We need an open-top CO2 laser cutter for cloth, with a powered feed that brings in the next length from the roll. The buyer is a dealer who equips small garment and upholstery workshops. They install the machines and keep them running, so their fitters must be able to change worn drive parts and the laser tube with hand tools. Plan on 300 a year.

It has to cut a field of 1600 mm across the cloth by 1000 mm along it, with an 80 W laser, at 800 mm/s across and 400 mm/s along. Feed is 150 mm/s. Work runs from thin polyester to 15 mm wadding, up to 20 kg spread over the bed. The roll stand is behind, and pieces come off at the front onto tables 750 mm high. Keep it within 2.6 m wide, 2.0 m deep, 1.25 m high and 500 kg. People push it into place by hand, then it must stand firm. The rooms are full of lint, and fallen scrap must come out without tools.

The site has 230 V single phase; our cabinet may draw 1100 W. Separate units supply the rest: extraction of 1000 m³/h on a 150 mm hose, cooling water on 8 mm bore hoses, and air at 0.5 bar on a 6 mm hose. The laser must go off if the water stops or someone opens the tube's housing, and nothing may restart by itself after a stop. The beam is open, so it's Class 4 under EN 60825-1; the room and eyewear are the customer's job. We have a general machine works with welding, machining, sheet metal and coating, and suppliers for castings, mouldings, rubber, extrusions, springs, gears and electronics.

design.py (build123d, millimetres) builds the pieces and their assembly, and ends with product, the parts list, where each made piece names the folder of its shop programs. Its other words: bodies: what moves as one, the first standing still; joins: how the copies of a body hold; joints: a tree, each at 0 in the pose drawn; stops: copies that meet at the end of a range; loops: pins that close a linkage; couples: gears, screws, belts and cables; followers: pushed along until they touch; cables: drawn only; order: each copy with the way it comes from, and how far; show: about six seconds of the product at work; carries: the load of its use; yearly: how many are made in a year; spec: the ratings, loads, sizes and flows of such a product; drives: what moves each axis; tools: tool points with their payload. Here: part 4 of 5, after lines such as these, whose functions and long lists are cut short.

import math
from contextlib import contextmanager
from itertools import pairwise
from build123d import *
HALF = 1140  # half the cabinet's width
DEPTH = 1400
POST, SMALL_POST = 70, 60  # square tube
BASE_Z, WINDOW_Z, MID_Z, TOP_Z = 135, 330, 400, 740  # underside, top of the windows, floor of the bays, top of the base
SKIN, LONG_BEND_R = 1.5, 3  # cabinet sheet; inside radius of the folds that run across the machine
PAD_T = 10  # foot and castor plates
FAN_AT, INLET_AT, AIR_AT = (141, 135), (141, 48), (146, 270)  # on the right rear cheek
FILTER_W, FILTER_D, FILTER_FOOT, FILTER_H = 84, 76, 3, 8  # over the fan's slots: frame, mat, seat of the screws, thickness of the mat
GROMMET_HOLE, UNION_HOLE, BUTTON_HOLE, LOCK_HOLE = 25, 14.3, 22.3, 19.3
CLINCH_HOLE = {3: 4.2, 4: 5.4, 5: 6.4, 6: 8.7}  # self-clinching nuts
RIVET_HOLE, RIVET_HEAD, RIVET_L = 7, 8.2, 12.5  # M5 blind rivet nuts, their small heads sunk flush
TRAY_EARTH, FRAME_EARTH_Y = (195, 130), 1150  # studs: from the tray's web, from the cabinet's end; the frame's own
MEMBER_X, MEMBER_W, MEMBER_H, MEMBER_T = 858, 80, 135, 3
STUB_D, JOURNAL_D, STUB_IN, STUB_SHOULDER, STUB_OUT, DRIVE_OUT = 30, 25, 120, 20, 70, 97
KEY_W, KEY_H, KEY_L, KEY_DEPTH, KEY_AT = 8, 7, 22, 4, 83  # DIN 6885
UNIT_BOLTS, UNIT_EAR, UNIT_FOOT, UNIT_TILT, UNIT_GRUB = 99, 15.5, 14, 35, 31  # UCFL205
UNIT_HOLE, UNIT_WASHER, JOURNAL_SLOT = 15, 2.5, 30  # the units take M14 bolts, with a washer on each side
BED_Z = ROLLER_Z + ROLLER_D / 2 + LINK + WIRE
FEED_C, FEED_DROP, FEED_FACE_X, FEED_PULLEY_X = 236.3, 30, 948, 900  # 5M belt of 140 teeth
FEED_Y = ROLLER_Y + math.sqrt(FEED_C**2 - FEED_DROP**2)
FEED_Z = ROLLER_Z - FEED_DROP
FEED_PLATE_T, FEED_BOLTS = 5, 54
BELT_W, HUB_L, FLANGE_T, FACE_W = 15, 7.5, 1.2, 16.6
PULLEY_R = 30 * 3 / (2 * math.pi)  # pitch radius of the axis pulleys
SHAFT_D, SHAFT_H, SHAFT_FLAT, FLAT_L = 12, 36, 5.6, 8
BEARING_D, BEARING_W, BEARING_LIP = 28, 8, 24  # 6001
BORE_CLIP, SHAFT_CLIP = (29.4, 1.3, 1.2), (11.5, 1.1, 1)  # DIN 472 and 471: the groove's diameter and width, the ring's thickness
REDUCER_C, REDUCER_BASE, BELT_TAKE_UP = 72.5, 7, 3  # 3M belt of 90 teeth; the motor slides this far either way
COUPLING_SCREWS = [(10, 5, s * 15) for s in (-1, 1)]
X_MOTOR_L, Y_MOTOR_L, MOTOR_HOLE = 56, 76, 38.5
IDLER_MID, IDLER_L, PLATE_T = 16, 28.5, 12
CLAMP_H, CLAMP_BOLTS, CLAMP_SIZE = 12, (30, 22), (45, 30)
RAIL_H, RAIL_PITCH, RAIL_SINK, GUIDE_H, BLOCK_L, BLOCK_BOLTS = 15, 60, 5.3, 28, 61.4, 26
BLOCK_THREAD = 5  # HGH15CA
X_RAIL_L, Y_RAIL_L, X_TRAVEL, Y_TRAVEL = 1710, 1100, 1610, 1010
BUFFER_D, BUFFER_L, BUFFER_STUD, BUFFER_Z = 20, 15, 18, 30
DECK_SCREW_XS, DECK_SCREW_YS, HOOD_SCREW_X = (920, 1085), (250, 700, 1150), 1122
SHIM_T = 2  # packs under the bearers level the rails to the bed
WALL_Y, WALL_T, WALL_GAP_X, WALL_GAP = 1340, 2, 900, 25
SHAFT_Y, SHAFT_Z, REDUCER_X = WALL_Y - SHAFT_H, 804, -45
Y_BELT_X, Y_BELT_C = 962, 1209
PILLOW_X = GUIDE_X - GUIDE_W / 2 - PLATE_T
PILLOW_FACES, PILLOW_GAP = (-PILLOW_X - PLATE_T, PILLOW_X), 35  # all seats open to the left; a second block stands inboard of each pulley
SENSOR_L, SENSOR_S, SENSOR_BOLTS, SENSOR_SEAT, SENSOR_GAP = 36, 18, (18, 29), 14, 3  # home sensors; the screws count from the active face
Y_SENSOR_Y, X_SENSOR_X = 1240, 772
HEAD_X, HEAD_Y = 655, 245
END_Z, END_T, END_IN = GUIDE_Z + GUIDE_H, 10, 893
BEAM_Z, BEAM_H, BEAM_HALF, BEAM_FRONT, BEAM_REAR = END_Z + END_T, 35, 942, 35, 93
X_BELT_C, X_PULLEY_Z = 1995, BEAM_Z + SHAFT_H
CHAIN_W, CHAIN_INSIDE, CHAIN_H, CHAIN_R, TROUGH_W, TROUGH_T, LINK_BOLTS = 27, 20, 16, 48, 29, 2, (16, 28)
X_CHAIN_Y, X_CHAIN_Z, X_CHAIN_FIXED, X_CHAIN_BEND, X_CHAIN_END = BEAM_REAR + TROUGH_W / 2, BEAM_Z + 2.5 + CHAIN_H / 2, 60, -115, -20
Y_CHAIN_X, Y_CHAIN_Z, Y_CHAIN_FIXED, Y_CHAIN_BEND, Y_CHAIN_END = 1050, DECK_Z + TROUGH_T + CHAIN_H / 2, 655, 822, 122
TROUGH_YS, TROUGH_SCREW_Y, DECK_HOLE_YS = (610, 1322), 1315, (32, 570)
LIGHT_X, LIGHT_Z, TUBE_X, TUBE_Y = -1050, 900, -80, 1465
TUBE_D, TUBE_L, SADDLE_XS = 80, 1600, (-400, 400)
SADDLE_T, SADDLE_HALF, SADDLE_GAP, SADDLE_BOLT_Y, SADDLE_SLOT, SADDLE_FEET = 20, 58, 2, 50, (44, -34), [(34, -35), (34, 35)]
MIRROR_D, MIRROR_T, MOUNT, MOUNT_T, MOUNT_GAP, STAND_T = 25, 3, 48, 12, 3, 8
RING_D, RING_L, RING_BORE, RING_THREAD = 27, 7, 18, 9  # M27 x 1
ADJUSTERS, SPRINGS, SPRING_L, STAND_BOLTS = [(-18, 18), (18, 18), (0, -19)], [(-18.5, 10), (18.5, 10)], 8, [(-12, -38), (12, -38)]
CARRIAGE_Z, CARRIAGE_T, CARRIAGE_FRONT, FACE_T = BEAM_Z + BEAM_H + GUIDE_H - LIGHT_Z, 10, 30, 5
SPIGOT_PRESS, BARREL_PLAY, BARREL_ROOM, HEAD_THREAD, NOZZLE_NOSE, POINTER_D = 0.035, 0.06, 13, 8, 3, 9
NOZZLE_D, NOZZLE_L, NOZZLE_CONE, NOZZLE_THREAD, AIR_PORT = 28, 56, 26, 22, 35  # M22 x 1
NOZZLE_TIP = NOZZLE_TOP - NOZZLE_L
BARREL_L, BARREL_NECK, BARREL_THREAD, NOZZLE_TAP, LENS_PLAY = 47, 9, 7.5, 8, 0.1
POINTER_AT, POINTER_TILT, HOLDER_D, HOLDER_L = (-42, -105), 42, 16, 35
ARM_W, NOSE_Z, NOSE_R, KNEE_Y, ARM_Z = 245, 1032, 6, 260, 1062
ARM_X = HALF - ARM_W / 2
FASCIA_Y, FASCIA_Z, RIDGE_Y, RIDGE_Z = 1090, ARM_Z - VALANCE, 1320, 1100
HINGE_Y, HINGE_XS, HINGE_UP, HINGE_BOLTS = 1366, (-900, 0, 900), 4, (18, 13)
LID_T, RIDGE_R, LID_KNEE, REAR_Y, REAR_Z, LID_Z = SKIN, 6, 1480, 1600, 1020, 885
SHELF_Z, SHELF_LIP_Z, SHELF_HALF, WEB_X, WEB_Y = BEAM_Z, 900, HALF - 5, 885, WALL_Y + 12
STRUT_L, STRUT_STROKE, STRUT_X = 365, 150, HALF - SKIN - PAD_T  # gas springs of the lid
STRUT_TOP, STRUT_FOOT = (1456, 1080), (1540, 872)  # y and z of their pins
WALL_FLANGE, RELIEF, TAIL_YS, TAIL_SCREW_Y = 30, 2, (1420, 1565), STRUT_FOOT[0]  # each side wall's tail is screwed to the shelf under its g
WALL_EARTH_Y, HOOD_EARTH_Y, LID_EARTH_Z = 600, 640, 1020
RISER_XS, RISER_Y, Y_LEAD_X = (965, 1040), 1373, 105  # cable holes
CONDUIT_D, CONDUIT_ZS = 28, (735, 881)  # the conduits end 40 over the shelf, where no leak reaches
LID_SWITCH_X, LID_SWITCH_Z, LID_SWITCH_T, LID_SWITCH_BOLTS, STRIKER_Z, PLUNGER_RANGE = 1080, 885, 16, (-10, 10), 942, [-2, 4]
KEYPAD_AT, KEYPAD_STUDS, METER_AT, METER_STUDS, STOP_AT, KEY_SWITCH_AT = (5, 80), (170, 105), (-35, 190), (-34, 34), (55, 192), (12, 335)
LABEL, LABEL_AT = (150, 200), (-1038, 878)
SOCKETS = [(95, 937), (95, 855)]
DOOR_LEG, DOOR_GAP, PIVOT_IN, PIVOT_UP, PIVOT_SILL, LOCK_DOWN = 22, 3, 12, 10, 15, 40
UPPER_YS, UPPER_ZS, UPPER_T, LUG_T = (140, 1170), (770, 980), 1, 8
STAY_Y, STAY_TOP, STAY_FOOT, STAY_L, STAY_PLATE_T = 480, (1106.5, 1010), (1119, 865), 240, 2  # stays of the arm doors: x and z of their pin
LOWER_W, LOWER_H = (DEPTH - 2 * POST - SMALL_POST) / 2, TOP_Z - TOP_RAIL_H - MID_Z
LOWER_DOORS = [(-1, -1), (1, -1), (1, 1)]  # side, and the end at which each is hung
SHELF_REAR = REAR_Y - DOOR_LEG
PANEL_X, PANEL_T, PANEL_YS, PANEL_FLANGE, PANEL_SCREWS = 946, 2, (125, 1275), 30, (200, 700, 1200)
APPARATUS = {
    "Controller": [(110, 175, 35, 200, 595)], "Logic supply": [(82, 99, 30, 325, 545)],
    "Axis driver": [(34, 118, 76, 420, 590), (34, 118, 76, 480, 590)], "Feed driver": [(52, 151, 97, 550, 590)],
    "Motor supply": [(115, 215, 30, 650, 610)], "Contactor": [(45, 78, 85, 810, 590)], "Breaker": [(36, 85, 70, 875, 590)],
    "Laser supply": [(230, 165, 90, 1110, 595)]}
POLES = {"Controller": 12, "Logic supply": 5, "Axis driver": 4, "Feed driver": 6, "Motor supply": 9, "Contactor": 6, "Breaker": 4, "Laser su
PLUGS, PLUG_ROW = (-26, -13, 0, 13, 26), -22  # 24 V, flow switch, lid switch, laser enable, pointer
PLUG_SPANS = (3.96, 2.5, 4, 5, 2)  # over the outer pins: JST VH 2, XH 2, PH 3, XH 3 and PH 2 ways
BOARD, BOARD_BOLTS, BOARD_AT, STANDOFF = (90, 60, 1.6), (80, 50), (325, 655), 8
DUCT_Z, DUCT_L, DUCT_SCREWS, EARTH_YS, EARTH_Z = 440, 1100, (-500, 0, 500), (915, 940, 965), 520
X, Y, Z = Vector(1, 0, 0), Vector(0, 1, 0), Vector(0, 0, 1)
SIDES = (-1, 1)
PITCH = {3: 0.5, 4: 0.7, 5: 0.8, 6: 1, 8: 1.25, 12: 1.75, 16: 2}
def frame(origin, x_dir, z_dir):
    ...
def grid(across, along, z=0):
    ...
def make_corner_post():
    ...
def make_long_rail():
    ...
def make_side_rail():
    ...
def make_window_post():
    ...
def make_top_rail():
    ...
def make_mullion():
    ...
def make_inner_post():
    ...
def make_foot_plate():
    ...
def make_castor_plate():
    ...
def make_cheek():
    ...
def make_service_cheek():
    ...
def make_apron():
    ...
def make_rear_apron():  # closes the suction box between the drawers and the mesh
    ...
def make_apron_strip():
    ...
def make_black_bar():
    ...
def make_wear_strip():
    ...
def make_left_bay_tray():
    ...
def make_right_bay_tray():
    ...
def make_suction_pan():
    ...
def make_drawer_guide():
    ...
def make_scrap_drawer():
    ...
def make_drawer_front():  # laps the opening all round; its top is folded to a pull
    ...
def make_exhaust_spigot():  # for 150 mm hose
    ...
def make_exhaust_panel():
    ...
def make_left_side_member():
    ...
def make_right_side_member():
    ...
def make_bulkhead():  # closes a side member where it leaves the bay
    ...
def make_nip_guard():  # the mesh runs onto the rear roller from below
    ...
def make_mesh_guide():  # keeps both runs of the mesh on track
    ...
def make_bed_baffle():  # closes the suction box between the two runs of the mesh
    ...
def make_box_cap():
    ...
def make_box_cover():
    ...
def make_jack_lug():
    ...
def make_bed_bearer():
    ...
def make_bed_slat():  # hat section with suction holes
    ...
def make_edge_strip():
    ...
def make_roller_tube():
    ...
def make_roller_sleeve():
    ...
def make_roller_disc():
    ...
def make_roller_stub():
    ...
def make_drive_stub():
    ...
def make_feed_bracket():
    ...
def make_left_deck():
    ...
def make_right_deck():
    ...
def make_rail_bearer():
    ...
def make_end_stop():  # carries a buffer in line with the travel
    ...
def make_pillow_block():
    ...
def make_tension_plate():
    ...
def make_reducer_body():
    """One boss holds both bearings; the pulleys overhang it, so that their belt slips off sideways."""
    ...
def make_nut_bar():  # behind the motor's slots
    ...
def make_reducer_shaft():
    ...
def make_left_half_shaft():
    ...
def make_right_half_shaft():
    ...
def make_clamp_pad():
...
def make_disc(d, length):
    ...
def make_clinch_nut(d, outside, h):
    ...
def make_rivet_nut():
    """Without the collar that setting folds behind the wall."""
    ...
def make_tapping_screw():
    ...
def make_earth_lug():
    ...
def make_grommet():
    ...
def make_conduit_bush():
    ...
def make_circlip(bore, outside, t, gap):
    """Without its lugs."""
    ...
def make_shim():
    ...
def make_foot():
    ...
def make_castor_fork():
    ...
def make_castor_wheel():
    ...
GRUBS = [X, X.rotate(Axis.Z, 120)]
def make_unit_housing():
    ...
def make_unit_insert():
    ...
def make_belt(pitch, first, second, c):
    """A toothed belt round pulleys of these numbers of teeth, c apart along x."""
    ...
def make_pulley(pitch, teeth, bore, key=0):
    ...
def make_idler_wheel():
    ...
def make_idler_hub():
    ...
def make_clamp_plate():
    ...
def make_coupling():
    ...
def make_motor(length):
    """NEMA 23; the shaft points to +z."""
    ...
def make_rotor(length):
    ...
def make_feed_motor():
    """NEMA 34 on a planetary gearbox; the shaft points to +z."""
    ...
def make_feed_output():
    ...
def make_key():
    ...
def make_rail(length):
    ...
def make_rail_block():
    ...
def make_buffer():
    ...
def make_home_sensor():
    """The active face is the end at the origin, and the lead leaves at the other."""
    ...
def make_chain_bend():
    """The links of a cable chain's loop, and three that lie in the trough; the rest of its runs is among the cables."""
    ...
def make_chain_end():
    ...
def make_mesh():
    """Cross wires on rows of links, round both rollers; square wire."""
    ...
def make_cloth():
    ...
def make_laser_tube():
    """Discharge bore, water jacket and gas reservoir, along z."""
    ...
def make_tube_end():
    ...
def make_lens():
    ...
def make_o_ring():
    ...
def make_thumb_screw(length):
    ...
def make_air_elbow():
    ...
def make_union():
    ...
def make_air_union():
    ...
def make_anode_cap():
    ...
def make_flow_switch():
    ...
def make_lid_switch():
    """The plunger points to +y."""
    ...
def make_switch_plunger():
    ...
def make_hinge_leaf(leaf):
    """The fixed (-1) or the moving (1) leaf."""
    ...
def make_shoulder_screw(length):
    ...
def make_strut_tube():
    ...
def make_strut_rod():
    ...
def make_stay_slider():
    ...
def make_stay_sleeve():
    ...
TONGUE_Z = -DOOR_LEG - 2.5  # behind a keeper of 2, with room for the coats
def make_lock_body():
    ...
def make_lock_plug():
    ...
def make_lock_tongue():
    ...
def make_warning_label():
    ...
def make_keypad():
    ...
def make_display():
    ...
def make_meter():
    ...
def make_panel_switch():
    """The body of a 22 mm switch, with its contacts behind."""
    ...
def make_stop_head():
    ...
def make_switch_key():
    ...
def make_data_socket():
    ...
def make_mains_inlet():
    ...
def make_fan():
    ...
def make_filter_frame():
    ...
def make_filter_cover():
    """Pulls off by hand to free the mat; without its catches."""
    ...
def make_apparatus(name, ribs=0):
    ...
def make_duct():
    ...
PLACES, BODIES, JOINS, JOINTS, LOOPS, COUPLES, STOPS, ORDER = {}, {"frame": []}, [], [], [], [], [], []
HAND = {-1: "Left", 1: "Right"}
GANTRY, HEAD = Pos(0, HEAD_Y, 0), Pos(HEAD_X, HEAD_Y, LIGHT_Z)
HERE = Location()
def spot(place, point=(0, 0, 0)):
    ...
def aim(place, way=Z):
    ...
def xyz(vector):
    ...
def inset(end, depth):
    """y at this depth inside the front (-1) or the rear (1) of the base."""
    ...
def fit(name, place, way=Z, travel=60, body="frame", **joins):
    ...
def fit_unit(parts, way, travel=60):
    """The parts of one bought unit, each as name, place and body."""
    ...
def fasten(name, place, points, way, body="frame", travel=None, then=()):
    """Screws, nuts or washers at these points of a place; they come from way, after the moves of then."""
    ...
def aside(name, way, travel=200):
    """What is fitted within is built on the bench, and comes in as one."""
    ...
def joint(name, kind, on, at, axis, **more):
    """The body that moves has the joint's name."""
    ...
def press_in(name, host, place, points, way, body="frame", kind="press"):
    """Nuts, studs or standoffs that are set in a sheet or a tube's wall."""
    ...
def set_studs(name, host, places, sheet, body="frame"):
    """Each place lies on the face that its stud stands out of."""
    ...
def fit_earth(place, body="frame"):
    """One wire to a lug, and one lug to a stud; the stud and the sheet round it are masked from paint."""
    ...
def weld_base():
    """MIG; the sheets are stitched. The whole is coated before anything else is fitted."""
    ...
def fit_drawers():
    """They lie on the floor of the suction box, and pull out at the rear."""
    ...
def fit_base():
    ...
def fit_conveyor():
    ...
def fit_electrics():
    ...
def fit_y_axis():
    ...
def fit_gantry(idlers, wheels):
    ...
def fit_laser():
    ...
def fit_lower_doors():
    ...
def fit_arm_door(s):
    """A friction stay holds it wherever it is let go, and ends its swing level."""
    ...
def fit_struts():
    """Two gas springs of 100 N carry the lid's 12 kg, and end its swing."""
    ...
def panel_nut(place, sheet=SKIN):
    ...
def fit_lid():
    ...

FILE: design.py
def fit_hood():
    with aside("hood", Z, 400):
        fascia = fit("Fascia", Pos(0, RIDGE_Y, RIDGE_Z))
        for s in SIDES:
            wall = fit(f"{HAND[s]} side wall", Pos(s * HALF, 0, TOP_Z), X * s, weld=[fascia])
            set_studs("Stud M4x10", wall, [HOOD_STUDS[s]] + [BOND_STUD] * (s > 0), SKIN)
            press_in("Clinch nut M5", wall, HERE, [(s * HOOD_SCREW_X, TAIL_SCREW_Y, SHELF_Z + SKIN)], Z)
            fit("Strut pad", Pos(s * (STRUT_X + PAD_T / 2), *STRUT_FOOT), X * -s, weld=[wall])
            fit("Stay bracket", frame((s * STAY_TOP[0], STAY_Y, STAY_TOP[1]), X * s, Z), X * -s, weld=[wall])
            top = fit(f"{HAND[s]} arm top", Pos(s * ARM_X, 0, TOP_Z), -Y, weld=[wall])
            fit("Valance", Pos(s * (HALF - ARM_W + SKIN / 2), 0, TOP_Z), -Y, weld=[top, fascia])
            for e, y in zip(SIDES, UPPER_YS):
                fit("Pivot lug", frame((s * (HALF - PIVOT_IN), y + e * LUG_T / 2, UPPER_ZS[0] + PIVOT_SILL), X * s, Y), X * -s, weld=[wall])
            fit("Lock keeper", frame((s * (HALF - DOOR_LEG - 2), sum(UPPER_YS) / 2, UPPER_ZS[1] + 2), X * s, Z), X * -s, weld=[wall])
        for place in [*HOOD_STUDS.values(), BOND_STUD]:
            fit_earth(place)
        fit("Warning label", frame((LABEL_AT[0], 0, LABEL_AT[1]), X, -Y), -Y, glue=["Left arm top-1"])
        fit_unit([("Keypad", KEYPAD), ("Display", KEYPAD)], aim(KEYPAD))
        fasten("Nut M3", KEYPAD, grid(*KEYPAD_STUDS, -SKIN), -Z)
        fit("Current meter", METER, aim(METER))
        fasten("Nut M3", METER, [(u, 0, -SKIN) for u in METER_STUDS], -Z)
        fit("Stop collar", STOP * Pos(0, 0, -1), aim(STOP))
        pair = fit_unit([("Stop switch", STOP), ("Stop button", STOP, "stop")], aim(STOP))
        panel_nut(STOP, SKIN + 1)
        joint("stop", "slide", "frame", spot(STOP), -aim(STOP), range=[0, 5], holds_by=pair)
        pair = fit_unit([("Key switch", KEY_SWITCH), ("Switch key", KEY_SWITCH, "key")], Z)
        panel_nut(KEY_SWITCH)
        joint("key", "hinge", "frame", spot(KEY_SWITCH), Z, range=[0, 90], holds_by=pair)  # off, on at 45, start at 90
        for socket in DATA:
            fit("Data socket", socket, X)
            panel_nut(socket)
        fit_lid()
        fit_struts()
    for s in SIDES:
        for name, z in (("Thick washer M5", SKIN), ("Button screw M5x16", SKIN + 2)):
            fasten(name, HERE, [(s * HOOD_SCREW_X, y, TOP_Z + z) for y in DECK_SCREW_YS], Z, travel=80, then=[X * (s * 100)])
        for name, z in (("Thick washer M5", WALL_T), ("Button screw M5x16", WALL_T + 2)):
            fasten(name, HERE, [(s * HOOD_SCREW_X, TAIL_SCREW_Y, SHELF_Z - z)], -Z)
    fasten("Countersunk screw M4x10", HERE, [(x, y, RIDGE_Z + 3) for x, y in hinge_screws(-1)], Z)
    for s in SIDES:
        fit_arm_door(s)


BELT_RATIO = math.degrees(1 / PULLEY_R)  # degrees a millimetre
LOWER_SWING = 108.3  # where a door's face meets its opening
UPPER_PIVOTS = {s: frame((s * (HALF - PIVOT_IN), sum(UPPER_YS) / 2, UPPER_ZS[0] + PIVOT_SILL), Y * s, X * s) for s in SIDES}
LOWER_PIVOTS = {(s, e): frame((s * (HALF - PIVOT_IN), inset(e, POST + PIVOT_SILL), MID_Z + LOWER_H / 2), Z * (s * e), X * s) for s, e in LOWER_DOORS}
LOWER_NAMES, LID_AXIS = ("feed door", "controller door", "supply door"), Vector(0, HINGE_Y, RIDGE_Z + HINGE_UP)
TRAY_STUDS = {(s, e): frame((s * (MEMBER_X + TRAY_EARTH[0]), inset(e, TRAY_EARTH[1]), MID_Z + SKIN), Y * e, Z) for s, e in LOWER_DOORS}
HOOD_STUDS = {s: frame((s * HOOD_SCREW_X, WALL_EARTH_Y, TOP_Z + SKIN), -Y, Z) for s in SIDES}
PANEL_STUDS = [frame((PANEL_X, y, EARTH_Z), -Z, X) for y in EARTH_YS]  # to the hood, to the frame, from the inlet
FRAME_STUD = frame((MEMBER_X + TRAY_EARTH[0], FRAME_EARTH_Y, MID_Z + SKIN), -Y, Z)
BOND_STUD = frame((HOOD_SCREW_X, HOOD_EARTH_Y, TOP_Z + SKIN), Y, Z)
WALL_STUD = frame((HINGE_XS[0], WALL_Y + WALL_T, LID_EARTH_Z), X, Y)
LID_STUD = frame((HINGE_XS[0], HINGE_Y + HINGE_BOLTS[1], RIDGE_Z - LID_T), Y, -Z)
FEED = frame((-FEED_FACE_X, FEED_Y, FEED_Z), Y, X)
Y_REDUCER = frame((REDUCER_X, SHAFT_Y, SHAFT_Z), X, -Y)
Y_SENSOR = frame((PILLOW_X - PILLOW_GAP - PLATE_T, Y_SENSOR_Y, END_Z - SENSOR_GAP), -Z, -X)  # looks up at the end plate
X_SENSOR = GANTRY * frame((X_SENSOR_X, CARRIAGE_FRONT + SENSOR_GAP, BEAM_Z), Y, -Z)  # looks forward at the leg of the head plate
X_BEND = GANTRY * Pos(X_CHAIN_BEND, X_CHAIN_Y, X_CHAIN_Z + CHAIN_R)
X_FIXED, Y_FIXED = GANTRY * Pos(X_CHAIN_FIXED, X_CHAIN_Y, X_CHAIN_Z), frame((Y_CHAIN_X, Y_CHAIN_FIXED, Y_CHAIN_Z), -Y, Z)
X_LINK = GANTRY * Pos(HEAD_X + X_CHAIN_END, X_CHAIN_Y, X_CHAIN_Z + 2 * CHAIN_R)
Y_BEND = frame((Y_CHAIN_X, Y_CHAIN_BEND, Y_CHAIN_Z + CHAIN_R), -Y, Z)
Y_LINK = GANTRY * frame((Y_CHAIN_X, Y_CHAIN_END, Y_CHAIN_Z + 2 * CHAIN_R), -Y, Z)
HOLDER = HEAD * frame((POINTER_AT[0], HOLDER_AXIS, POINTER_AT[1]), Z.rotate(Axis.Y, 180 - POINTER_TILT), -Y)
POINTER = HOLDER * frame((-13, 0, HOLDER_AXIS), Y, X)
ELBOW = HEAD * frame((NOZZLE_D / 2, 0, NOZZLE_TIP + AIR_PORT), Z, X)
TUBE = frame((TUBE_X, TUBE_Y, LIGHT_Z), Y, X)
LID_SWITCH = frame((LID_SWITCH_X, SHELF_REAR - WALL_T, LID_SWITCH_Z), X, -Y)
FAN, INLET, AIR = (frame((MEMBER_X + u, DEPTH, MID_Z + v), -X, Y) for u, v in (FAN_AT, INLET_AT, AIR_AT))
KEYPAD, METER, STOP = (Pos(ARM_X, 0, TOP_Z) * CONSOLE * Pos(*at, up) for at, up in ((KEYPAD_AT, 0), (METER_AT, 0), (STOP_AT, 1)))
KEY_SWITCH = Pos(ARM_X + KEY_SWITCH_AT[0], KEY_SWITCH_AT[1], ARM_Z)
DATA = [frame((HALF, y, z), Y, X) for y, z in SOCKETS]

# Set screws, the stays' nuts, the mirrors' spring screws and all screws on gantry and head go in with medium threadlocker
weld_base()
fit_base()
fit_conveyor()
fit_drawers()
fit_electrics()
fit_lower_doors()
fit_gantry(*fit_y_axis())
fit_laser()
fit_hood()
fit("Cloth", Pos(0, 0, BED_Z), Y, 1600, "cloth")
joint("cloth", "slide", "frame", (0, DEPTH / 2, BED_Z), -Y, range=[0, 400], loose=True)


def copies(piece, name):
    return [place * piece for place in PLACES[name]]


if __name__ == "__main__":
    assembly = Compound(children=[
        *copies(make_long_rail(), "Long rail"),  # Long rail
        *copies(make_corner_post(), "Corner post"),  # Corner post
        *copies(make_foot_plate(), "Foot plate"),  # Foot plate
        *copies(make_side_rail(), "Side rail"),  # Side rail
        *copies(make_window_post(), "Window post"),  # Window post
        *copies(make_nut(5, 10, 4), "Weld nut"),  # Weld nut
        *copies(make_mullion(), "Mullion"),  # Mullion
        *copies(make_castor_plate(), "Castor plate"),  # Castor plate
        *copies(make_inner_post(), "Inner post"),  # Inner post
        *copies(make_left_bay_tray(), "Left bay tray"),  # Left bay tray
        *copies(make_top_rail(), "Top rail"),  # Top rail
        *copies(make_left_side_member(), "Left side member"),  # Left side member
        *copies(make_clinch_nut(5, 8.7, 2), "Clinch nut M5"),  # Clinch nut M5
        *copies(make_clinch_nut(4, 7.9, 2), "Clinch nut M4"),  # Clinch nut M4
        *copies(make_clinch_nut(6, 11, 4), "Clinch nut M6"),  # Clinch nut M6
        *copies(make_jack_lug(), "Jack lug"),  # Jack lug
        *copies(make_bulkhead(), "Bulkhead"),  # Bulkhead
        *copies(make_cheek(), "Cheek"),  # Cheek
        *copies(make_exhaust_panel(), "Exhaust panel"),  # Exhaust panel
        *copies(make_exhaust_spigot(), "Exhaust spigot"),  # Exhaust spigot
        *copies(make_right_bay_tray(), "Right bay tray"),  # Right bay tray
        *copies(make_right_side_member(), "Right side member"),  # Right side member
        *copies(make_service_cheek(), "Service cheek"),  # Service cheek
        *copies(make_lock_keeper(), "Lock keeper"),  # Lock keeper
        *copies(make_suction_pan(), "Suction pan"),  # Suction pan
        *copies(make_drawer_guide(), "Drawer guide"),  # Drawer guide
        *copies(make_apron(), "Apron"),  # Apron
        *copies(make_rear_apron(), "Rear apron"),  # Rear apron
        *copies(make_bed_bearer(), "Bed bearer"),  # Bed bearer
        *copies(make_bed_baffle(), "Bed baffle"),  # Bed baffle
        *copies(make_rear_wall(), "Rear wall"),  # Rear wall
        *copies(make_shelf_web(), "Shelf web"),  # Shelf web
        *copies(make_tube_shelf(), "Tube shelf"),  # Tube shelf
        *copies(make_conduit(), "Conduit"),  # Conduit
        *copies(make_rivet_nut(), "Rivet nut"),  # Rivet nut
        *copies(make_foot(), "Foot"),  # Foot
        *copies(make_nut(16, 24, 14.8), "Nut M16"),  # Nut M16
        *copies(make_castor_fork(), "Castor fork"),  # Castor fork
        *copies(make_castor_wheel(), "Castor wheel"),  # Castor wheel
        *copies(make_grommet(), "Grommet"),  # Grommet
        *copies(make_mesh_guide(), "Mesh guide"),  # Mesh guide
        *copies(make_conduit_bush(), "Conduit bush"),  # Conduit bush
        *copies(make_apron_strip(), "Apron strip"),  # Apron strip
        *copies(make_black_bar(), "Black bar"),  # Black bar
        *copies(make_wear_strip(), "Wear strip"),  # Wear strip
        *copies(make_bed_slat(), "Bed slat"),  # Bed slat
        *copies(make_tapping_screw(), "Tapping screw"),  # Tapping screw
        *copies(make_roller_tube(), "Roller tube"),  # Roller tube
        *copies(make_drive_stub(), "Drive stub"),  # Drive stub
        *copies(make_roller_disc(), "Roller disc"),  # Roller disc
        *copies(make_roller_stub(), "Roller stub"),  # Roller stub
        *copies(make_roller_sleeve(), "Roller sleeve"),  # Roller sleeve
        *copies(make_unit_housing(), "Unit housing"),  # Unit housing
        *copies(make_unit_insert(), "Unit insert"),  # Unit insert
        *copies(make_ring(15, 28, UNIT_WASHER), "Washer M14"),  # Washer M14
        *copies(make_nut(14, 21, 12.8), "Nut M14"),  # Nut M14
        *copies(make_mesh(), "Mesh belt"),  # Mesh belt
        *copies(make_nut(6, 10, 3), "Thin nut M6"),  # Thin nut M6
        *copies(make_nip_guard(), "Nip guard"),  # Nip guard
        *copies(make_key(), "Key"),  # Key
        *copies(make_pulley(5, 60, JOURNAL_D, KEY_W), "Roller pulley"),  # Roller pulley
        *copies(make_feed_bracket(), "Feed bracket"),  # Feed bracket
        *copies(make_feed_motor(), "Feed motor"),  # Feed motor
        *copies(make_feed_output(), "Feed motor output"),  # Feed motor output
        *copies(make_pulley(5, 30, 16, 5), "Feed pulley"),  # Feed pulley
        *copies(make_belt(5, 60, 30, FEED_C), "Feed belt"),  # Feed belt
        *copies(make_box_cap(), "Box cap"),  # Box cap
        *copies(make_box_cover(), "Box cover"),  # Box cover
        *copies(make_edge_strip(), "Edge strip"),  # Edge strip
        *copies(make_scrap_drawer(), "Scrap drawer"),  # Scrap drawer
        *copies(make_drawer_front(), "Drawer front"),  # Drawer front
        *copies(make_fan(), "Fan"),  # Fan
        *copies(make_filter_frame(), "Filter frame"),  # Filter frame
        *copies(make_disc(FILTER_D, FILTER_H), "Filter mat"),  # Filter mat
        *copies(make_filter_cover(), "Filter cover"),  # Filter cover
        *copies(make_nut(4, 7, 3.2), "Nut M4"),  # Nut M4
        *copies(make_mains_inlet(), "Mains inlet"),  # Mains inlet
        *copies(make_air_union(), "Air union"),  # Air union
        *copies(make_nut(14, 19, 5), "Union nut"),  # Union nut
        *copies(make_earth_lug(), "Earth lug"),  # Earth lug
        *copies(make_ring(4.3, 8, 0.5), "Lock washer"),  # Lock washer
        *copies(make_electrical_panel(), "Electrical panel"),  # Electrical panel
        *copies(make_ring(3, CLINCH_HOLE[3], STANDOFF), "Standoff"),  # Standoff
        *copies(make_interlock_board(), "Interlock board"),  # Interlock board
        *copies(make_apparatus("Controller"), "Controller"),  # Controller
        *copies(make_apparatus("Logic supply", 7), "Logic supply"),  # Logic supply
        *copies(make_apparatus("Axis driver", 3), "Axis driver"),  # Axis driver
        *copies(make_apparatus("Feed driver", 5), "Feed driver"),  # Feed driver
        *copies(make_apparatus("Motor supply", 9), "Motor supply"),  # Motor supply
        *copies(make_apparatus("Contactor"), "Contactor"),  # Contactor
        *copies(make_apparatus("Breaker"), "Breaker"),  # Breaker
        *copies(make_apparatus("Laser supply", 15), "Laser supply"),  # Laser supply
        *copies(make_duct(), "Cable duct"),  # Cable duct
        *copies(make_lower_door(), "Lower door"),  # Lower door
        *copies(make_shoulder_screw(5), "Pivot screw"),  # Pivot screw
        *copies(make_lock_body(), "Lock body"),  # Lock body
        *copies(make_lock_plug(), "Lock plug"),  # Lock plug
        *copies(make_nut(19, 22, 4), "Lock nut"),  # Lock nut
        *copies(make_lock_tongue(), "Lock tongue"),  # Lock tongue
        *copies(make_ring(4.3, 9, 0.8), "Washer M4"),  # Washer M4
        *copies(make_left_deck(), "Left deck"),  # Left deck
        *copies(make_shim(), "Shim pack"),  # Shim pack
        *copies(make_rail_bearer(), "Rail bearer"),  # Rail bearer
        *copies(make_rail(Y_RAIL_L), "Y rail"),  # Y rail
        *copies(make_rail_block(), "Y rail block"),  # Y rail block
        *copies(make_end_stop(), "End stop"),  # End stop
        *copies(make_buffer(), "Buffer"),  # Buffer
        *copies(make_tension_plate(), "Tension plate"),  # Tension plate
        *copies(make_ring(5.3, 15, 2), "Thick washer M5"),  # Thick washer M5
        *copies(make_idler_hub(), "Idler hub"),  # Idler hub
        *copies(make_idler_wheel(), "Idler wheel"),  # Idler wheel
        *copies(make_right_deck(), "Right deck"),  # Right deck
        *copies(make_home_sensor(), "Home sensor"),  # Home sensor
        *copies(make_chain_trough(), "Chain trough"),  # Chain trough
        *copies(make_chain_end(), "Chain end"),  # Chain end
        *copies(make_reducer_body(), "Reducer body"),  # Reducer body
        *copies(make_circlip(SHAFT_CLIP[0], 15.1, SHAFT_CLIP[2], 3.3), "Shaft circlip"),  # Shaft circlip
        *copies(make_circlip(23.6, BORE_CLIP[0], BORE_CLIP[2], 5.4), "Bore circlip"),  # Bore circlip
        *copies(make_ring(17.2, BEARING_D, BEARING_W), "Bearing outer ring"),  # Bearing outer ring
        *copies(make_ring(SHAFT_D, 17.1, BEARING_W), "Bearing inner ring"),  # Bearing inner ring
        *copies(make_pulley(3, 60, SHAFT_D), "Large pulley"),  # Large pulley
        *copies(make_reducer_shaft(), "Reducer shaft"),  # Reducer shaft
        *copies(make_motor(Y_MOTOR_L), "Y motor"),  # Y motor
        *copies(make_rotor(Y_MOTOR_L), "Y motor rotor"),  # Y motor rotor
        *copies(make_pulley(3, 20, 8), "Motor pulley"),  # Motor pulley
        *copies(make_nut_bar(), "Nut bar"),  # Nut bar
        *copies(make_belt(3, 60, 20, REDUCER_C), "Reducer belt"),  # Reducer belt
        *copies(make_coupling(), "Coupling"),  # Coupling
        *copies(make_left_half_shaft(), "Left half shaft"),  # Left half shaft
        *copies(make_pulley(3, 30, SHAFT_D), "Axis pulley"),  # Axis pulley
        *copies(make_pillow_block(), "Pillow block"),  # Pillow block
        *copies(make_right_half_shaft(), "Right half shaft"),  # Right half shaft
        *copies(make_ring(5.3, 10, PILLOW_GAP), "Pillow spacer"),  # Pillow spacer
        *copies(make_gantry_beam(), "Gantry beam"),  # Gantry beam
        *copies(make_left_end_plate(), "Left end plate"),  # Left end plate
        *copies(make_right_end_plate(), "Right end plate"),  # Right end plate
        *copies(make_rail(X_RAIL_L), "X rail"),  # X rail
        *copies(make_rail_block(), "X rail block"),  # X rail block
        *copies(make_nut(3, 5.5, 2.4), "Nut M3"),  # Nut M3
        *copies(make_mirror_foot(), "Mirror foot"),  # Mirror foot
        *copies(make_mirror_stand(), "Mirror stand"),  # Mirror stand
        *copies(make_mirror_plate(), "Mirror plate"),  # Mirror plate
        *copies(make_disc(MIRROR_D, MIRROR_T), "Mirror"),  # Mirror
        *copies(make_mirror_ring(), "Mirror ring"),  # Mirror ring

        *copies(make_nut(4, 7, 2), "Thin nut M4"),  # Thin nut M4
        *copies(make_thumb_screw(22), "Adjuster"),  # Adjuster
        *copies(make_mirror_spring(), "Mirror spring"),  # Mirror spring
        *copies(make_carriage(), "Carriage"),  # Carriage
        *copies(make_head_plate(), "Head plate"),  # Head plate
        *copies(make_head_block(), "Head block"),  # Head block
        *copies(make_pointer_holder(), "Pointer holder"),  # Pointer holder
        *copies(make_disc(POINTER_D, 26), "Pointer"),  # Pointer
        *copies(make_focus_sleeve(), "Focus sleeve"),  # Focus sleeve
        *copies(make_nozzle(), "Nozzle"),  # Nozzle
        *copies(make_lens(), "Lens"),  # Lens
        *copies(make_o_ring(), "O-ring"),  # O-ring
        *copies(make_lens_barrel(), "Lens barrel"),  # Lens barrel
        *copies(make_air_elbow(), "Air elbow"),  # Air elbow
        *copies(make_thumb_screw(10), "Thumb screw"),  # Thumb screw
        *copies(make_clamp_pad(), "Clamp pad"),  # Clamp pad
        *copies(make_clamp_plate(), "Clamp plate"),  # Clamp plate
        *copies(make_belt(3, 30, 30, Y_BELT_C), "Y belt"),  # Y belt
        *copies(make_motor(X_MOTOR_L), "X motor"),  # X motor
        *copies(make_rotor(X_MOTOR_L), "X motor rotor"),  # X motor rotor
        *copies(make_idler_block(), "Idler block"),  # Idler block
        *copies(make_belt(3, 30, 30, X_BELT_C), "X belt"),  # X belt
        *copies(make_chain_bracket(), "Chain bracket"),  # Chain bracket
        *copies(make_chain_bend(), "Chain loop"),  # Chain loop
        *copies(make_tube_saddle(), "Tube saddle"),  # Tube saddle
        *copies(make_saddle_foot(), "Saddle foot"),  # Saddle foot
        *copies(make_laser_tube(), "Laser tube"),  # Laser tube
        *copies(make_tube_end(), "Tube end"),  # Tube end
        *copies(make_ring(TUBE_D, PAD_D, SADDLE_T), "Tube pad"),  # Tube pad
        *copies(make_saddle_cap(), "Saddle cap"),  # Saddle cap
        *copies(make_anode_cap(), "Anode cap"),  # Anode cap
        *copies(make_flow_switch(), "Flow switch"),  # Flow switch
        *copies(make_union(), "Hose union"),  # Hose union
        *copies(make_lid_switch(), "Lid switch"),  # Lid switch
        *copies(make_switch_plunger(), "Switch plunger"),  # Switch plunger
        *copies(make_fascia(), "Fascia"),  # Fascia
        *copies(make_left_side_wall(), "Left side wall"),  # Left side wall
        *copies(make_strut_pad(), "Strut pad"),  # Strut pad
        *copies(make_stay_bracket(), "Stay bracket"),  # Stay bracket
        *copies(make_left_arm_top(), "Left arm top"),  # Left arm top
        *copies(make_valance(), "Valance"),  # Valance
        *copies(make_pivot_lug(), "Pivot lug"),  # Pivot lug
        *copies(make_right_side_wall(), "Right side wall"),  # Right side wall
        *copies(make_right_arm_top(), "Right arm top"),  # Right arm top
        *copies(make_warning_label(), "Warning label"),  # Warning label
        *copies(make_keypad(), "Keypad"),  # Keypad
        *copies(make_display(), "Display"),  # Display
        *copies(make_meter(), "Current meter"),  # Current meter
        *copies(make_ring(BUTTON_HOLE, 50, 1), "Stop collar"),  # Stop collar
        *copies(make_panel_switch(), "Stop switch"),  # Stop switch
        *copies(make_stop_head(), "Stop button"),  # Stop button
        *copies(make_nut(22, 27, 6), "Panel nut"),  # Panel nut
        *copies(make_panel_switch(), "Key switch"),  # Key switch
        *copies(make_switch_key(), "Switch key"),  # Switch key
        *copies(make_data_socket(), "Data socket"),  # Data socket
        *copies(make_tube_lid(), "Tube lid"),  # Tube lid
        *copies(make_lid_rib(), "Lid rib"),  # Lid rib
        *copies(make_lid_striker(), "Lid striker"),  # Lid striker
        *copies(make_hinge_leaf(-1), "Fixed leaf"),  # Fixed leaf
        *copies(make_hinge_leaf(1), "Moving leaf"),  # Moving leaf
        *copies(make_strut_tube(), "Strut tube"),  # Strut tube
        *copies(make_strut_rod(), "Strut rod"),  # Strut rod
        *copies(make_shoulder_screw(8), "Strut screw"),  # Strut screw
        *copies(make_upper_door(), "Upper door"),  # Upper door
        *copies(make_door_rib(), "Door rib"),  # Door rib
        *copies(make_stay_slider(), "Stay slider"),  # Stay slider
        *copies(make_stay_sleeve(), "Stay sleeve"),  # Stay sleeve
        *copies(make_ring(5.3, 10, 1), "Washer M5"),  # Washer M5
        *copies(make_nut(5, 8, 4.7), "Nut M5"),  # Nut M5
        *copies(make_cloth(), "Cloth"),  # Cloth
        *copies(make_screw("Button screw M3x6"), "Button screw M3x6"),  # Button screw M3x6
        *copies(make_screw("Button screw M3x8"), "Button screw M3x8"),  # Button screw M3x8
        *copies(make_screw("Button screw M4x6"), "Button screw M4x6"),  # Button screw M4x6
        *copies(make_screw("Button screw M4x8"), "Button screw M4x8"),  # Button screw M4x8
        *copies(make_screw("Button screw M4x10"), "Button screw M4x10"),  # Button screw M4x10
        *copies(make_screw("Button screw M4x35"), "Button screw M4x35"),  # Button screw M4x35
        *copies(make_screw("Button screw M5x8"), "Button screw M5x8"),  # Button screw M5x8
        *copies(make_screw("Button screw M5x16"), "Button screw M5x16"),  # Button screw M5x16
        *copies(make_screw("Cap screw M3x20"), "Cap screw M3x20"),  # Cap screw M3x20
        *copies(make_screw("Cap screw M3x30"), "Cap screw M3x30"),  # Cap screw M3x30
        *copies(make_screw("Cap screw M4x10"), "Cap screw M4x10"),  # Cap screw M4x10
        *copies(make_screw("Cap screw M4x14"), "Cap screw M4x14"),  # Cap screw M4x14
        *copies(make_screw("Cap screw M4x16"), "Cap screw M4x16"),  # Cap screw M4x16
        *copies(make_screw("Cap screw M5x12"), "Cap screw M5x12"),  # Cap screw M5x12
        *copies(make_screw("Cap screw M5x16"), "Cap screw M5x16"),  # Cap screw M5x16
        *copies(make_screw("Cap screw M5x20"), "Cap screw M5x20"),  # Cap screw M5x20
        *copies(make_screw("Cap screw M5x40"), "Cap screw M5x40"),  # Cap screw M5x40
        *copies(make_screw("Cap screw M5x65"), "Cap screw M5x65"),  # Cap screw M5x65
        *copies(make_screw("Cap screw M6x12"), "Cap screw M6x12"),  # Cap screw M6x12
        *copies(make_screw("Cap screw M6x16"), "Cap screw M6x16"),  # Cap screw M6x16
        *copies(make_screw("Cap screw M6x40"), "Cap screw M6x40"),  # Cap screw M6x40
        *copies(make_screw("Countersunk screw M3x30"), "Countersunk screw M3x30"),  # Countersunk screw M3x30
        *copies(make_screw("Countersunk screw M4x10"), "Countersunk screw M4x10"),  # Countersunk screw M4x10
        *copies(make_screw("Countersunk screw M4x12"), "Countersunk screw M4x12"),  # Countersunk screw M4x12
        *copies(make_screw("Countersunk screw M4x14"), "Countersunk screw M4x14"),  # Countersunk screw M4x14
        *copies(make_screw("Hexagon bolt M6x45"), "Hexagon bolt M6x45"),  # Hexagon bolt M6x45
        *copies(make_screw("Hexagon bolt M8x12"), "Hexagon bolt M8x12"),  # Hexagon bolt M8x12
        *copies(make_screw("Hexagon bolt M14x40"), "Hexagon bolt M14x40"),  # Hexagon bolt M14x40
        *copies(make_screw("Set screw M4x5"), "Set screw M4x5"),  # Set screw M4x5
        *copies(make_screw("Set screw M6x5"), "Set screw M6x5"),  # Set screw M6x5
        *copies(make_disc(4, 10), "Stud M4x10"),  # Stud M4x10
        *copies(make_disc(4, 25), "Stud M4x25"),  # Stud M4x25
    ])

# ---------------------------------------------------------------- pieces
BLUE, CREAM, BLACK = "#4f92d6 paint", "#e6e6dc paint", "#17181a paint"
TUBE_STEEL, SHEET_STEEL, ALUMINIUM, EXTRUSION = "mild steel S235", "steel DC01", "aluminium 6061-T6", "aluminium 6063-T6"
MADE = [  # material, finish, pieces
    (TUBE_STEEL, BLUE, "Corner post, Long rail, Side rail, Window post, Top rail, Mullion, Inner post, Foot plate, Castor plate, "
     "Exhaust spigot, Left side member, Right side member, Jack lug, Bed bearer, Shelf web, Pivot lug, Strut pad, Lid rib, Drawer guide, Conduit"),
    (SHEET_STEEL, BLUE, "Cheek, Service cheek, Apron, Left bay tray, Right bay tray, Suction pan, Exhaust panel, Rear wall, Tube shelf, "
     "Left arm top, Right arm top, Valance, Left side wall, Right side wall, Fascia, Tube lid, Lock keeper, "
     "Rear apron, Bed baffle, Bulkhead, Nip guard, Scrap drawer, Drawer front, Stay bracket, Lid striker"),
    (SHEET_STEEL, CREAM, "Upper door, Lower door, Edge strip, Box cover, Door rib"),
    (TUBE_STEEL, CREAM, "Left deck, Right deck, Apron strip"),
    (SHEET_STEEL, BLACK, "Black bar, Box cap, Saddle foot, Mirror foot"),
    (TUBE_STEEL, BLACK, "Feed bracket"),
    (TUBE_STEEL, "blackened steel", "Roller tube, Roller disc, Roller stub, Drive stub, Nut bar"),
    ("galvanised steel DX51D", "zinc steel", "Bed slat, Electrical panel"),
    ("rubber NBR", "#cf5238 rubber", "Roller sleeve"),
    ("hardened shaft steel", "chrome", "Reducer shaft, Left half shaft, Right half shaft"),
    (EXTRUSION, "black anodised", "Rail bearer, Gantry beam, Chain trough, End stop"),
    (ALUMINIUM, "black anodised", "Pillow block, Tension plate, Reducer body, Clamp pad, Left end plate, Right end plate, Idler block, "
     "Head block, Focus sleeve, Lens barrel, Nozzle, Pointer holder, Mirror plate, Mirror stand"),
    (ALUMINIUM, "aluminium", "Carriage, Head plate"),
    ("aluminium 5052-H32", "aluminium", "Chain bracket"),
    ("brass C360", "brass", "Mirror ring"),
    ("stainless steel 304", "stainless steel", "Mirror spring"),
    ("acetal (POM)", "black plastic", "Tube saddle, Saddle cap, Wear strip, Mesh guide"),
    ("FR4", "green plastic", "Interlock board")]


def thread(male, d, start, end, pitch=None):
    start, end = ((0, 0, p) if isinstance(p, (int, float)) else p for p in (start, end))
    return {"male": male, "d": d, "pitch": pitch or PITCH[d], "from": list(start), "to": list(end)}


def tapped(d, points, depth, male=False):
    return [thread(male, d, p, (p[0], p[1], p[2] - depth)) for p in points]


def unit(name, material, finish, grams, threads=(), **more):
    return {"bought": name, "material": material, "finish": finish, "grams": grams, **({"threads": list(threads)} if threads else {}), **more}


def pulley_unit(size, bore, grams):
    return unit(f"timing pulley {size}, 15 wide, bore {bore}", "aluminium", "aluminium", grams, [thread(False, 4, (bore / 2 + 5, 0, HUB_L / 2), (bore / 2, 0, HUB_L / 2))])


def belt_unit(size, grams):
    return unit(f"timing belt {size}, 15 wide, corded", "rubber", "black rubber", grams, flexible=True)


def nut_unit(d, pitch, h, material, grams):
    return unit(f"panel nut M{d} x {pitch}", material, material, grams, [thread(False, d, 0, h, pitch)])


STANDARDS = {"Cap screw": "ISO4762", "Button screw": "ISO7380", "Countersunk screw": "ISO10642", "Hexagon bolt": "ISO4017", "Set screw": "ISO4026",
             "Nut": "ISO4032", "Thin nut": "ISO4035", "Washer": "ISO7089", "Clinch nut": "CLINCH", "Stud": "STUD"}
CASTOR, BEARING_UNIT, IDLER = "swivel castor 100 mm with plate", "oval flange bearing unit UCFL205", "toothed idler HTD 3M, 30 teeth, with bearings"
FEED_UNIT = "stepper motor NEMA 34, 4.5 N m, 4.2 A, with planetary gearbox 5:1"
STEPPERS = {"X": ("stepper motor NEMA 23, 1.2 N m, 2.8 A", 520, 160), "Y": ("stepper motor NEMA 23, 2 N m, 2.8 A", 800, 250)}
TUBE_UNIT, HINGE, LOCK = "CO2 laser tube 80 W, 1600 x 80, water-cooled", "die-cast hinge 60 x 44", "quarter-turn cam lock 19 mm"
STOP_UNIT, KEY_UNIT, KEYPAD_UNIT = "emergency stop 22 mm, 40 mm head, latching, 1 NC 10 A", "key switch 22 mm, off, on and start with spring return, 10 A", "laser controller keypad with display, 24 V"
STRUT = f"gas spring with eyes 6/15, stroke {STRUT_STROKE}, length {STRUT_L}, 100 N"
STAY, LIMIT_SWITCH = f"telescopic friction stay, 140 to {STAY_L} long, 40 N", "limit switch with roller plunger, two NO contacts, 24 V 3 A"
FAN_FILTER = "filter for an 80 mm fan, with foam mat and snap-on cover"
SWITCH_THREAD = [thread(True, 22, 0, -14, 1)]
BOUGHT = {
    **{name: {"bought": f"{STANDARDS[kind]} M{name.split(' M')[1]}"} for name in PLACES if (kind := name.split(" M")[0]) in STANDARDS},
    "Standoff": {"bought": f"STANDOFF M3x{STANDOFF}"}, "O-ring": {"bought": "ORING 17x1.5"},
    "Bearing outer ring": {"bought": "BEARING 6001"}, "Bearing inner ring": {"bought": "BEARING 6001"},
    "Tapping screw": {"bought": "TAPPING 4.2x9.5"},
    "Weld nut": unit("weld nut DIN 929 M5", "steel", "steel", 1.7, [thread(False, 5, 0, 4)]),
    "Rivet nut": unit("blind rivet nut M5, reduced head, sheet 0.5-3, steel", "steel", "zinc steel", 1.6, [thread(False, 5, -7, -RIVET_L)]),
    "Thick washer M5": unit("washer DIN 7349, 5.3 x 15 x 2", "steel", "zinc steel", 2.4),
    "Lock washer": unit("serrated lock washer DIN 6798 A 4.3", "steel", "zinc steel", 0.15),
    "Shaft circlip": unit("shaft circlip DIN 471 12 x 1, groove 11.5 x 1.1", "spring steel", "blackened steel", 0.5, flexible=True),
    "Bore circlip": unit("bore circlip DIN 472 28 x 1.2, groove 29.4 x 1.3", "spring steel", "blackened steel", 1.8, flexible=True),
    "Shim pack": unit(f"pack of slotted levelling shims 35 x 30, {SHIM_T} thick", "stainless steel", "stainless steel", 14),
    "Pillow spacer": unit(f"spacer 10 x 5.3 x {PILLOW_GAP}", "aluminium", "aluminium", 5),
    "Conduit bush": unit("end bush for 28 mm conduit", "rubber", "black rubber", 3.5),
    "Foot": unit("levelling foot M16 x 125, 90 mm", "steel", "blackened steel", 650, [thread(True, 16, 150, 35)]),
    "Castor fork": unit(CASTOR, "steel", "zinc steel", 600), "Castor wheel": unit(CASTOR, "PA6", "black plastic", 250),
    "Grommet": unit("grommet for a 25 mm hole", "rubber", "black rubber", 2.5),
    "Unit housing": unit(BEARING_UNIT, "cast iron", "dark grey paint", 500),
    "Unit insert": unit(BEARING_UNIT, "steel", "steel", 130, [thread(False, 6, *(xyz(way * r + Z * UNIT_GRUB) for r in (17, JOURNAL_D / 2))) for way in GRUBS]),
    "Mesh belt": unit("wire mesh conveyor belt 1650 x 3580, spliced", "stainless steel", "stainless steel", 11000, flexible=True),
    "Key": unit("parallel key DIN 6885 A 8 x 7 x 22", "steel", "steel", 9),
    "Roller pulley": pulley_unit("HTD 5M, 60 teeth", JOURNAL_D, 330), "Feed pulley": pulley_unit("HTD 5M, 30 teeth", 16, 75),
    "Large pulley": pulley_unit("HTD 3M, 60 teeth", SHAFT_D, 125), "Motor pulley": pulley_unit("HTD 3M, 20 teeth", 8, 14),
    "Axis pulley": pulley_unit("HTD 3M, 30 teeth", SHAFT_D, 29),
    "Feed belt": belt_unit("HTD 700-5M", 40), "Reducer belt": belt_unit("HTD 270-3M", 10),
    "Y belt": belt_unit("HTD 3M, open, 2508 long", 90), "X belt": belt_unit("HTD 3M, open, 4080 long", 145),
    "Feed motor": unit(FEED_UNIT, "steel", "black paint", 4800, tapped(6, grid(FEED_BOLTS, FEED_BOLTS), 12)), "Feed motor output": unit(FEED_UNIT, "steel", "steel", 400),
    **{f"{axis} motor": unit(name, "steel", "black paint", case) for axis, (name, case, _) in STEPPERS.items()},
    **{f"{axis} motor rotor": unit(name, "steel", "steel", rotor) for axis, (name, _, rotor) in STEPPERS.items()},
    **{f"{axis} rail": unit(f"profile rail 15 x {length} with ball block", "steel", "steel", round(1.45 * length)) for axis, length in (("X", X_RAIL_L), ("Y", Y_RAIL_L))},
    **{f"{axis} rail block": unit(f"profile rail 15 x {length} with ball block", "steel", "steel", 180, tapped(4, grid(BLOCK_BOLTS, BLOCK_BOLTS, GUIDE_H), BLOCK_THREAD))
       for axis, length in (("X", X_RAIL_L), ("Y", Y_RAIL_L))},
    "Buffer": unit("rubber buffer 20 x 15 with M6 stud", "rubber", "black rubber", 12, [thread(True, 6, 0, -BUFFER_STUD)]),
    "Idler hub": unit(IDLER, "steel", "steel", 16), "Idler wheel": unit(IDLER, "aluminium", "aluminium", 26),
    "Coupling": unit("flexible clamp coupling 32 x 40, bores 12", "aluminium", "aluminium", 70, [thread(False, 4, (x, -0.5, z), (x, -11, z)) for x, _, z in COUPLING_SCREWS]),
    "Clamp plate": unit("toothed clamping plate for 3M belt, 15 wide", "aluminium", "aluminium", 22, tapped(3, grid(*CLAMP_BOLTS), 7)),
    "Home sensor": unit("inductive proximity sensor 24 V, NPN, active end face, 8 mm on all metals (factor 1)", "plastic", "black plastic", 25),
    "Chain end": unit("end link of cable chain 10 x 20", "PA6", "black plastic", 6), "Chain loop": unit("cable chain 10 x 20 inside, 16 x 27 outside, R48", "PA6", "black plastic", 30),
    "Laser tube": unit(TUBE_UNIT, "glass", "clear", 2800), "Tube end": unit(TUBE_UNIT, "brass", "brass", 110),
    "Tube pad": unit("self-adhesive rubber strip 20 x 2", "rubber", "black rubber", 12),
    "Mirror": unit("gold-coated silicon mirror 25 x 3", "glass", "gold", 3.5), "Lens": unit("zinc selenide lens 20 mm, f 50.8", "glass", "#e0a820 plastic", 3.7),
    "Adjuster": unit("knurled screw M4 x 22", "brass", "brass", 7, [thread(True, 4, 0, -22)]),
    "Thumb screw": unit("knurled screw M4 x 10", "brass", "brass", 6, [thread(True, 4, 0, -10)]),
    "Pointer": unit("red pointer module 9 mm, 5 V, 5 mW", "brass", "brass", 8),
    "Air elbow": unit("push-in elbow M5 for 6 mm hose", "plastic", "black plastic", 6, [thread(True, 5, 0, -4)]),
    "Hose union": unit("bulkhead hose union M14 x 1", "brass", "brass", 34, [thread(True, 14, 0, -11, 1)]), "Union nut": nut_unit(14, 1, 5, "brass", 7),
    "Air union": unit("push-in bulkhead union M14 x 1 for 6 mm hose", "brass", "brass", 26, [thread(True, 14, 0, -22, 1)]),
    "Anode cap": unit("silicone high-voltage cap 12 x 26", "silicone rubber", "#c0281e rubber", 3),
    "Flow switch": unit("water flow switch 24 V, closes at 2 l/min", "brass", "brass", 180),
    "Lid switch": unit(LIMIT_SWITCH, "plastic", "black plastic", 50), "Switch plunger": unit(LIMIT_SWITCH, "steel", "steel", 16),
    "Stay sleeve": unit(STAY, "steel", "zinc steel", 55), "Stay slider": unit(STAY, "steel", "zinc steel", 28),
    "Fixed leaf": unit(HINGE, "zinc", "black paint", 33), "Moving leaf": unit(HINGE, "zinc", "black paint", 28),
    **{name: unit(f"shoulder screw 6 x {length}, M5 x {LUG_T}", "steel", "blackened steel", 5, [thread(True, 5, 0, -LUG_T)]) for name, length in (("Pivot screw", 5), ("Strut screw", 8))},
    "Strut tube": unit(STRUT, "steel", "black paint", 90), "Strut rod": unit(STRUT, "steel", "chrome", 47),
    "Lock body": unit(LOCK, "zinc", "chrome", 30, [thread(True, 19, 0, TONGUE_Z + 0.1, 1)]),
    "Lock plug": unit(LOCK, "zinc", "chrome", 20, [thread(False, 4, TONGUE_Z - 3, TONGUE_Z + 6)]),
    "Lock tongue": unit("cam lock tongue 36 mm", "steel", "zinc steel", 14), "Lock nut": nut_unit(19, 1, 4, "steel", 4),
    "Keypad": unit(KEYPAD_UNIT, "plastic", "#9aa19c plastic", 380, tapped(3, grid(*KEYPAD_STUDS), 8, True)), "Display": unit(KEYPAD_UNIT, "glass", "#e4f2f4 plastic", 12),
    "Current meter": unit("panel meter 0 to 50 mA", "plastic", "black plastic", 60, tapped(3, [(u, 0, 0) for u in METER_STUDS], 8, True)),
    "Warning label": unit("self-adhesive laser warning label 150 x 200", "PVC", "#c9a80e plastic", 11),
    "Stop collar": unit("yellow collar for a 22 mm stop button", "plastic", "#e8c619 plastic", 2),
    "Stop switch": unit(STOP_UNIT, "plastic", "chrome", 45, SWITCH_THREAD), "Stop button": unit(STOP_UNIT, "plastic", "#c0281e plastic", 15),
    "Key switch": unit(KEY_UNIT, "plastic", "chrome", 45, SWITCH_THREAD), "Switch key": unit(KEY_UNIT, "plastic", "black plastic", 14),
    "Data socket": unit("USB panel socket 22 mm", "plastic", "black plastic", 15, [thread(True, 22, 0, -22, 1)]), "Panel nut": nut_unit(22, 1, 6, "brass", 12),
    "Mains inlet": unit("mains inlet IEC C14 with switch and fuse, 250 V 10 A", "plastic", "black plastic", 35), "Fan": unit("fan 80 mm, 24 V 2 W", "plastic", "black plastic", 80),
    "Filter frame": unit(FAN_FILTER, "plastic", "black plastic", 14), "Filter cover": unit(FAN_FILTER, "plastic", "black plastic", 12),
    "Filter mat": unit(FAN_FILTER, "fabric", "#4d5458 fabric", 2),
    "Controller": unit("laser motion controller, 4 axes, 24 V 10 W", "steel", "#30343a paint", 550),
    "Logic supply": unit("power supply 230 V to 24 V 2.2 A", "aluminium", "aluminium", 230),
    "Motor supply": unit("power supply 230 V to 48 V 7.3 A", "aluminium", "aluminium", 760),
    "Axis driver": unit("stepper driver 20 to 80 V, 5.6 A", "aluminium", "black plastic", 280),
    "Feed driver": unit("stepper driver 24 to 80 V, 7.2 A", "aluminium", "black plastic", 600),
    "Contactor": unit("contactor 18 A, three poles and an auxiliary contact, coil 24 V", "plastic", "light grey plastic", 350), "Breaker": unit("circuit breaker, two poles, C10", "plastic", "white plastic", 220),
    "Laser supply": unit("laser power supply 230 V 550 W, 28 kV 28 mA", "aluminium", "#2a58b0 paint", 2400),
    "Cable duct": unit("cable duct 70 x 24", "PVC", "grey plastic", 400), "Earth lug": unit("ring terminal M4", "copper", "tin", 0.6),
    "Cloth": unit("polyester cloth", "fabric", "#4d5458 fabric", 400, prop=True)}
PLANNED = {  # threads between made pieces
    "Mirror plate": [thread(False, RING_D, MOUNT_T - 1, MOUNT_T - 1 - RING_THREAD, 1)] + tapped(4, [(u, v, MOUNT_T - 1) for u, v in ADJUSTERS], MOUNT_T),
    "Mirror ring": [thread(True, RING_D, 0, RING_L, 1)],
    "Nozzle": [thread(False, NOZZLE_THREAD, NOZZLE_L, NOZZLE_L - NOZZLE_TAP, 1)], "Lens barrel": [thread(True, NOZZLE_THREAD, -BARREL_THREAD, -2, 1)]}
PIECES = {name: {"folder": name.lower().replace(" ", "_"), "material": material, "finish": finish, **({"threads": PLANNED[name]} if name in PLANNED else {})}
          for material, finish, names in MADE for name in names.split(", ")}

# ---------------------------------------------------------------- cables and hoses
# Each lead is drawn as one cable with all its cores, from one terminal; hose ends go over their barbs under cable ties
# 230 V 10 A: fused inlet -> two-pole breaker -> logic supply, and -> contactor -> motor supply and laser supply
# Earth: inlet -> panel -> frame and hood; a strap from there to each door and to the lid; each end has its own lug, stud and lock washer
# 24 V 2.2 A, logic supply: controller (which feeds keypad, sockets and home sensors), interlock board, fan, contactor coil
# Stop circuit, 24 V: logic supply -> interlock board's relay -> lid switch -> stop button -> key switch -> contactor coil -> logic supply; each cuts the 48 V and the laser.
#   The key's start position pulls the contactor in, its third pole holds it, and its auxiliary contact halts the controller's job
# 48 V 7.3 A, motor supply: X driver (2.8 A) -> Y chain -> X motor; Y driver (2.8 A) -> riser -> Y motor; feed driver (4.2 A) -> crossing -> feed motor
# Controller: step and direction to each driver, power and fire to the laser supply, inputs from the X and Y home sensors
# Interlock board: flow switch and the lid switch's second contact in series with a relay that closes the laser supply's enable loop; 5 V -> both chains -> pointer
#   The relay's second contact feeds the stop circuit from the middle pin of the lid switch's plug, so that a water failure also drops the contactor
#   Its five plugs differ in series or ways, so that each lead has one socket
# 28 kV 28 mA, laser supply -> its own conduit -> anode; cathode -> meter -> laser supply
# Air: union -> both chains -> nozzle. Water: union -> tube, from below -> its top outlet -> flow switch -> union
# Smoke: mesh -> slats -> suction box -> grille -> spigot. Chiller, air pump and exhaust fan stand apart
CABLES = []
CABLE_BEND = 4  # radius of the bends in diameters; three where room is short
GREY, RED, EARTH, TEAL, CLEAR = "#55585c rubber", "#c0281e rubber", "#7fae2a rubber", "#2a9db0 plastic", "#dfe6e4 rubber"


def route(d, finish, *corners):
    """Straight runs between the corners, with a bend at each; a name among them is the body that carries those after it."""
    body, points = "frame", []
    for corner in corners:
        if isinstance(corner, str):
            body = corner
        else:
            points.append((body, Vector(corner)))
    runs = [b - a for (_, a), (_, b) in pairwise(points)]
    turns = [math.radians(before.get_angle(after)) for before, after in pairwise(runs)]
    leads = [0, *(CABLE_BEND * d * math.tan(turn / 2) for turn in turns), 0]
    shares = [min(1, 0.98 * run.length / max(a + b, 1)) for run, (a, b) in zip(runs, pairwise(leads))]  # two bends share a short run
    through = [(*points[0], runs[0])]
    for (body, point), (before, after), turn, lead, share in zip(points[1:], pairwise(runs), turns, leads[1:], pairwise(shares)):
        if turn < 0.01:
            through.append((body, point, before))
            continue
        lead *= min(share)
        through += [(body, point - before.normalized() * lead, before), (body, point + after.normalized() * lead, after)]
    through.append((*points[-1], runs[-1]))
    CABLES.append({"d": d, "finish": finish, "through": [[body, xyz(point), xyz(way.normalized())] for body, point, way in through]})


def lane():
    """x and z of the next cable in the duct."""
    return PANEL_X + 12 + 9 * (len(CABLES) % 6), DUCT_Z - 12 + 7 * (len(CABLES) // 6 % 5)


def terminal(name, pole, copy=0, shift=0):
    """From a terminal of a unit down into the duct."""
    (w, h, d, y, z), (x, low) = APPARATUS[name][copy], lane()
    y += (pole + 0.5) * w / POLES[name] - w / 2 + shift
    return [(PANEL_X + d - 16, y, z - h / 2), (PANEL_X + d - 16, y, z - h / 2 - 11), (x, y, low + 0.55 * (z - h / 2 - low)), (x, y, low)]


def board_plug(k, pin=0):
    """From a plug of the interlock board, in front of the logic supply, down into the duct."""
    y, z, (x, low) = BOARD_AT[0] + PLUGS[k] + pin * PLUG_SPANS[k] / 2, BOARD_AT[1] + PLUG_ROW, lane()
    face = PANEL_X + STANDOFF - PANEL_T + BOARD[2]
    return [(face, y, z), (face + 36, y, z), (face + 36, y, low + 50), (x, y, low + 26), (x, y, low)]


def duct_end(end, reach=25):
    x, z = lane()
    return (x, DEPTH / 2 + end * (DUCT_L / 2 + reach), z)


def in_hole(x, y, k):
    """The k-th of six cables round a grommet, or the seventh in its middle."""
    return Vector(x, y, 0) + Vector(5.8 * (k < 6), 0, 0).rotate(Axis.Z, 60 * k)


def to_console(k, top):
    hole = in_hole(Y_CHAIN_X, DECK_HOLE_YS[0], k)
    return [duct_end(-1), hole + Z * (DUCT_Z + 100), hole + Z * top]


def to_shelf(x, k, top=CONDUIT_ZS[1] + 30):
    hole = in_hole(x, RISER_Y, k)
    return [duct_end(1), (hole.X, PANEL_YS[1] + 30, 610), hole + Z * 700, hole + Z * top]


def to_lid_switch(k, u):
    return [*to_shelf(RISER_XS[1], k), spot(LID_SWITCH, (u, -15, 60)), spot(LID_SWITCH, (u, -15, LID_SWITCH_T))]


def in_chain(axis, across=0, up=0):
    """From the fixed end of a chain, round its loop, to its moving end."""
    on, bend, fixed, end = ("Y", X_BEND, X_FIXED, X_LINK) if axis == "X" else ("frame", Y_BEND, Y_FIXED, Y_LINK)
    r = CHAIN_R - up
    return [(on, fixed, (0, across, up), -X), (f"{axis} chain", bend, (0, across, -r), -X), (f"{axis} chain", bend, (-r, across, 0), Z),
            (f"{axis} chain", bend, (0, across, r), X), (axis, end, (0, across, -up), X)]


def chained(d, finish, *legs):
    """Routes and chains, one after the other, as one cable."""
    through = []
    for leg in legs:
        if isinstance(leg[0], tuple) and isinstance(leg[0][0], str):
            through += [[body, xyz(spot(place, point)), xyz(aim(place, way))] for body, place, point, way in leg]
        else:
            route(d, finish, *leg)
            through += CABLES.pop()["through"]
    CABLES.append({"d": d, "finish": finish, "through": through})


def to_y_chain(k, across):
    hole, (x, z) = in_hole(Y_CHAIN_X, DECK_HOLE_YS[1], k), lane()
    return [(x, hole.Y + 60, z), (x, hole.Y + 30, z + 40), (hole.X, hole.Y, z + 70), hole + Z * TOP_Z, hole + Z * (Y_CHAIN_Z + 12), spot(Y_FIXED, (40, across, 3))]


def to_head(y_across, x_across):
    """Over the right end plate, and along the trough of the beam."""
    start, y = spot(Y_LINK, (30, y_across, 0)), HEAD_Y + X_CHAIN_Y + x_across
    return ["Y", start, start + Vector(0, -18, 4), start + Vector(-30, -18, 70), (BEAM_HALF + 10, y, start.Z + 70), (BEAM_HALF - 40, y, X_CHAIN_Z + 2), spot(X_FIXED, (40, x_across, 2))]


def tail(stud, out=0):
    """On the line of an earth lug's barrel."""
    return spot(stud, (15 + out, 0, 2.1))
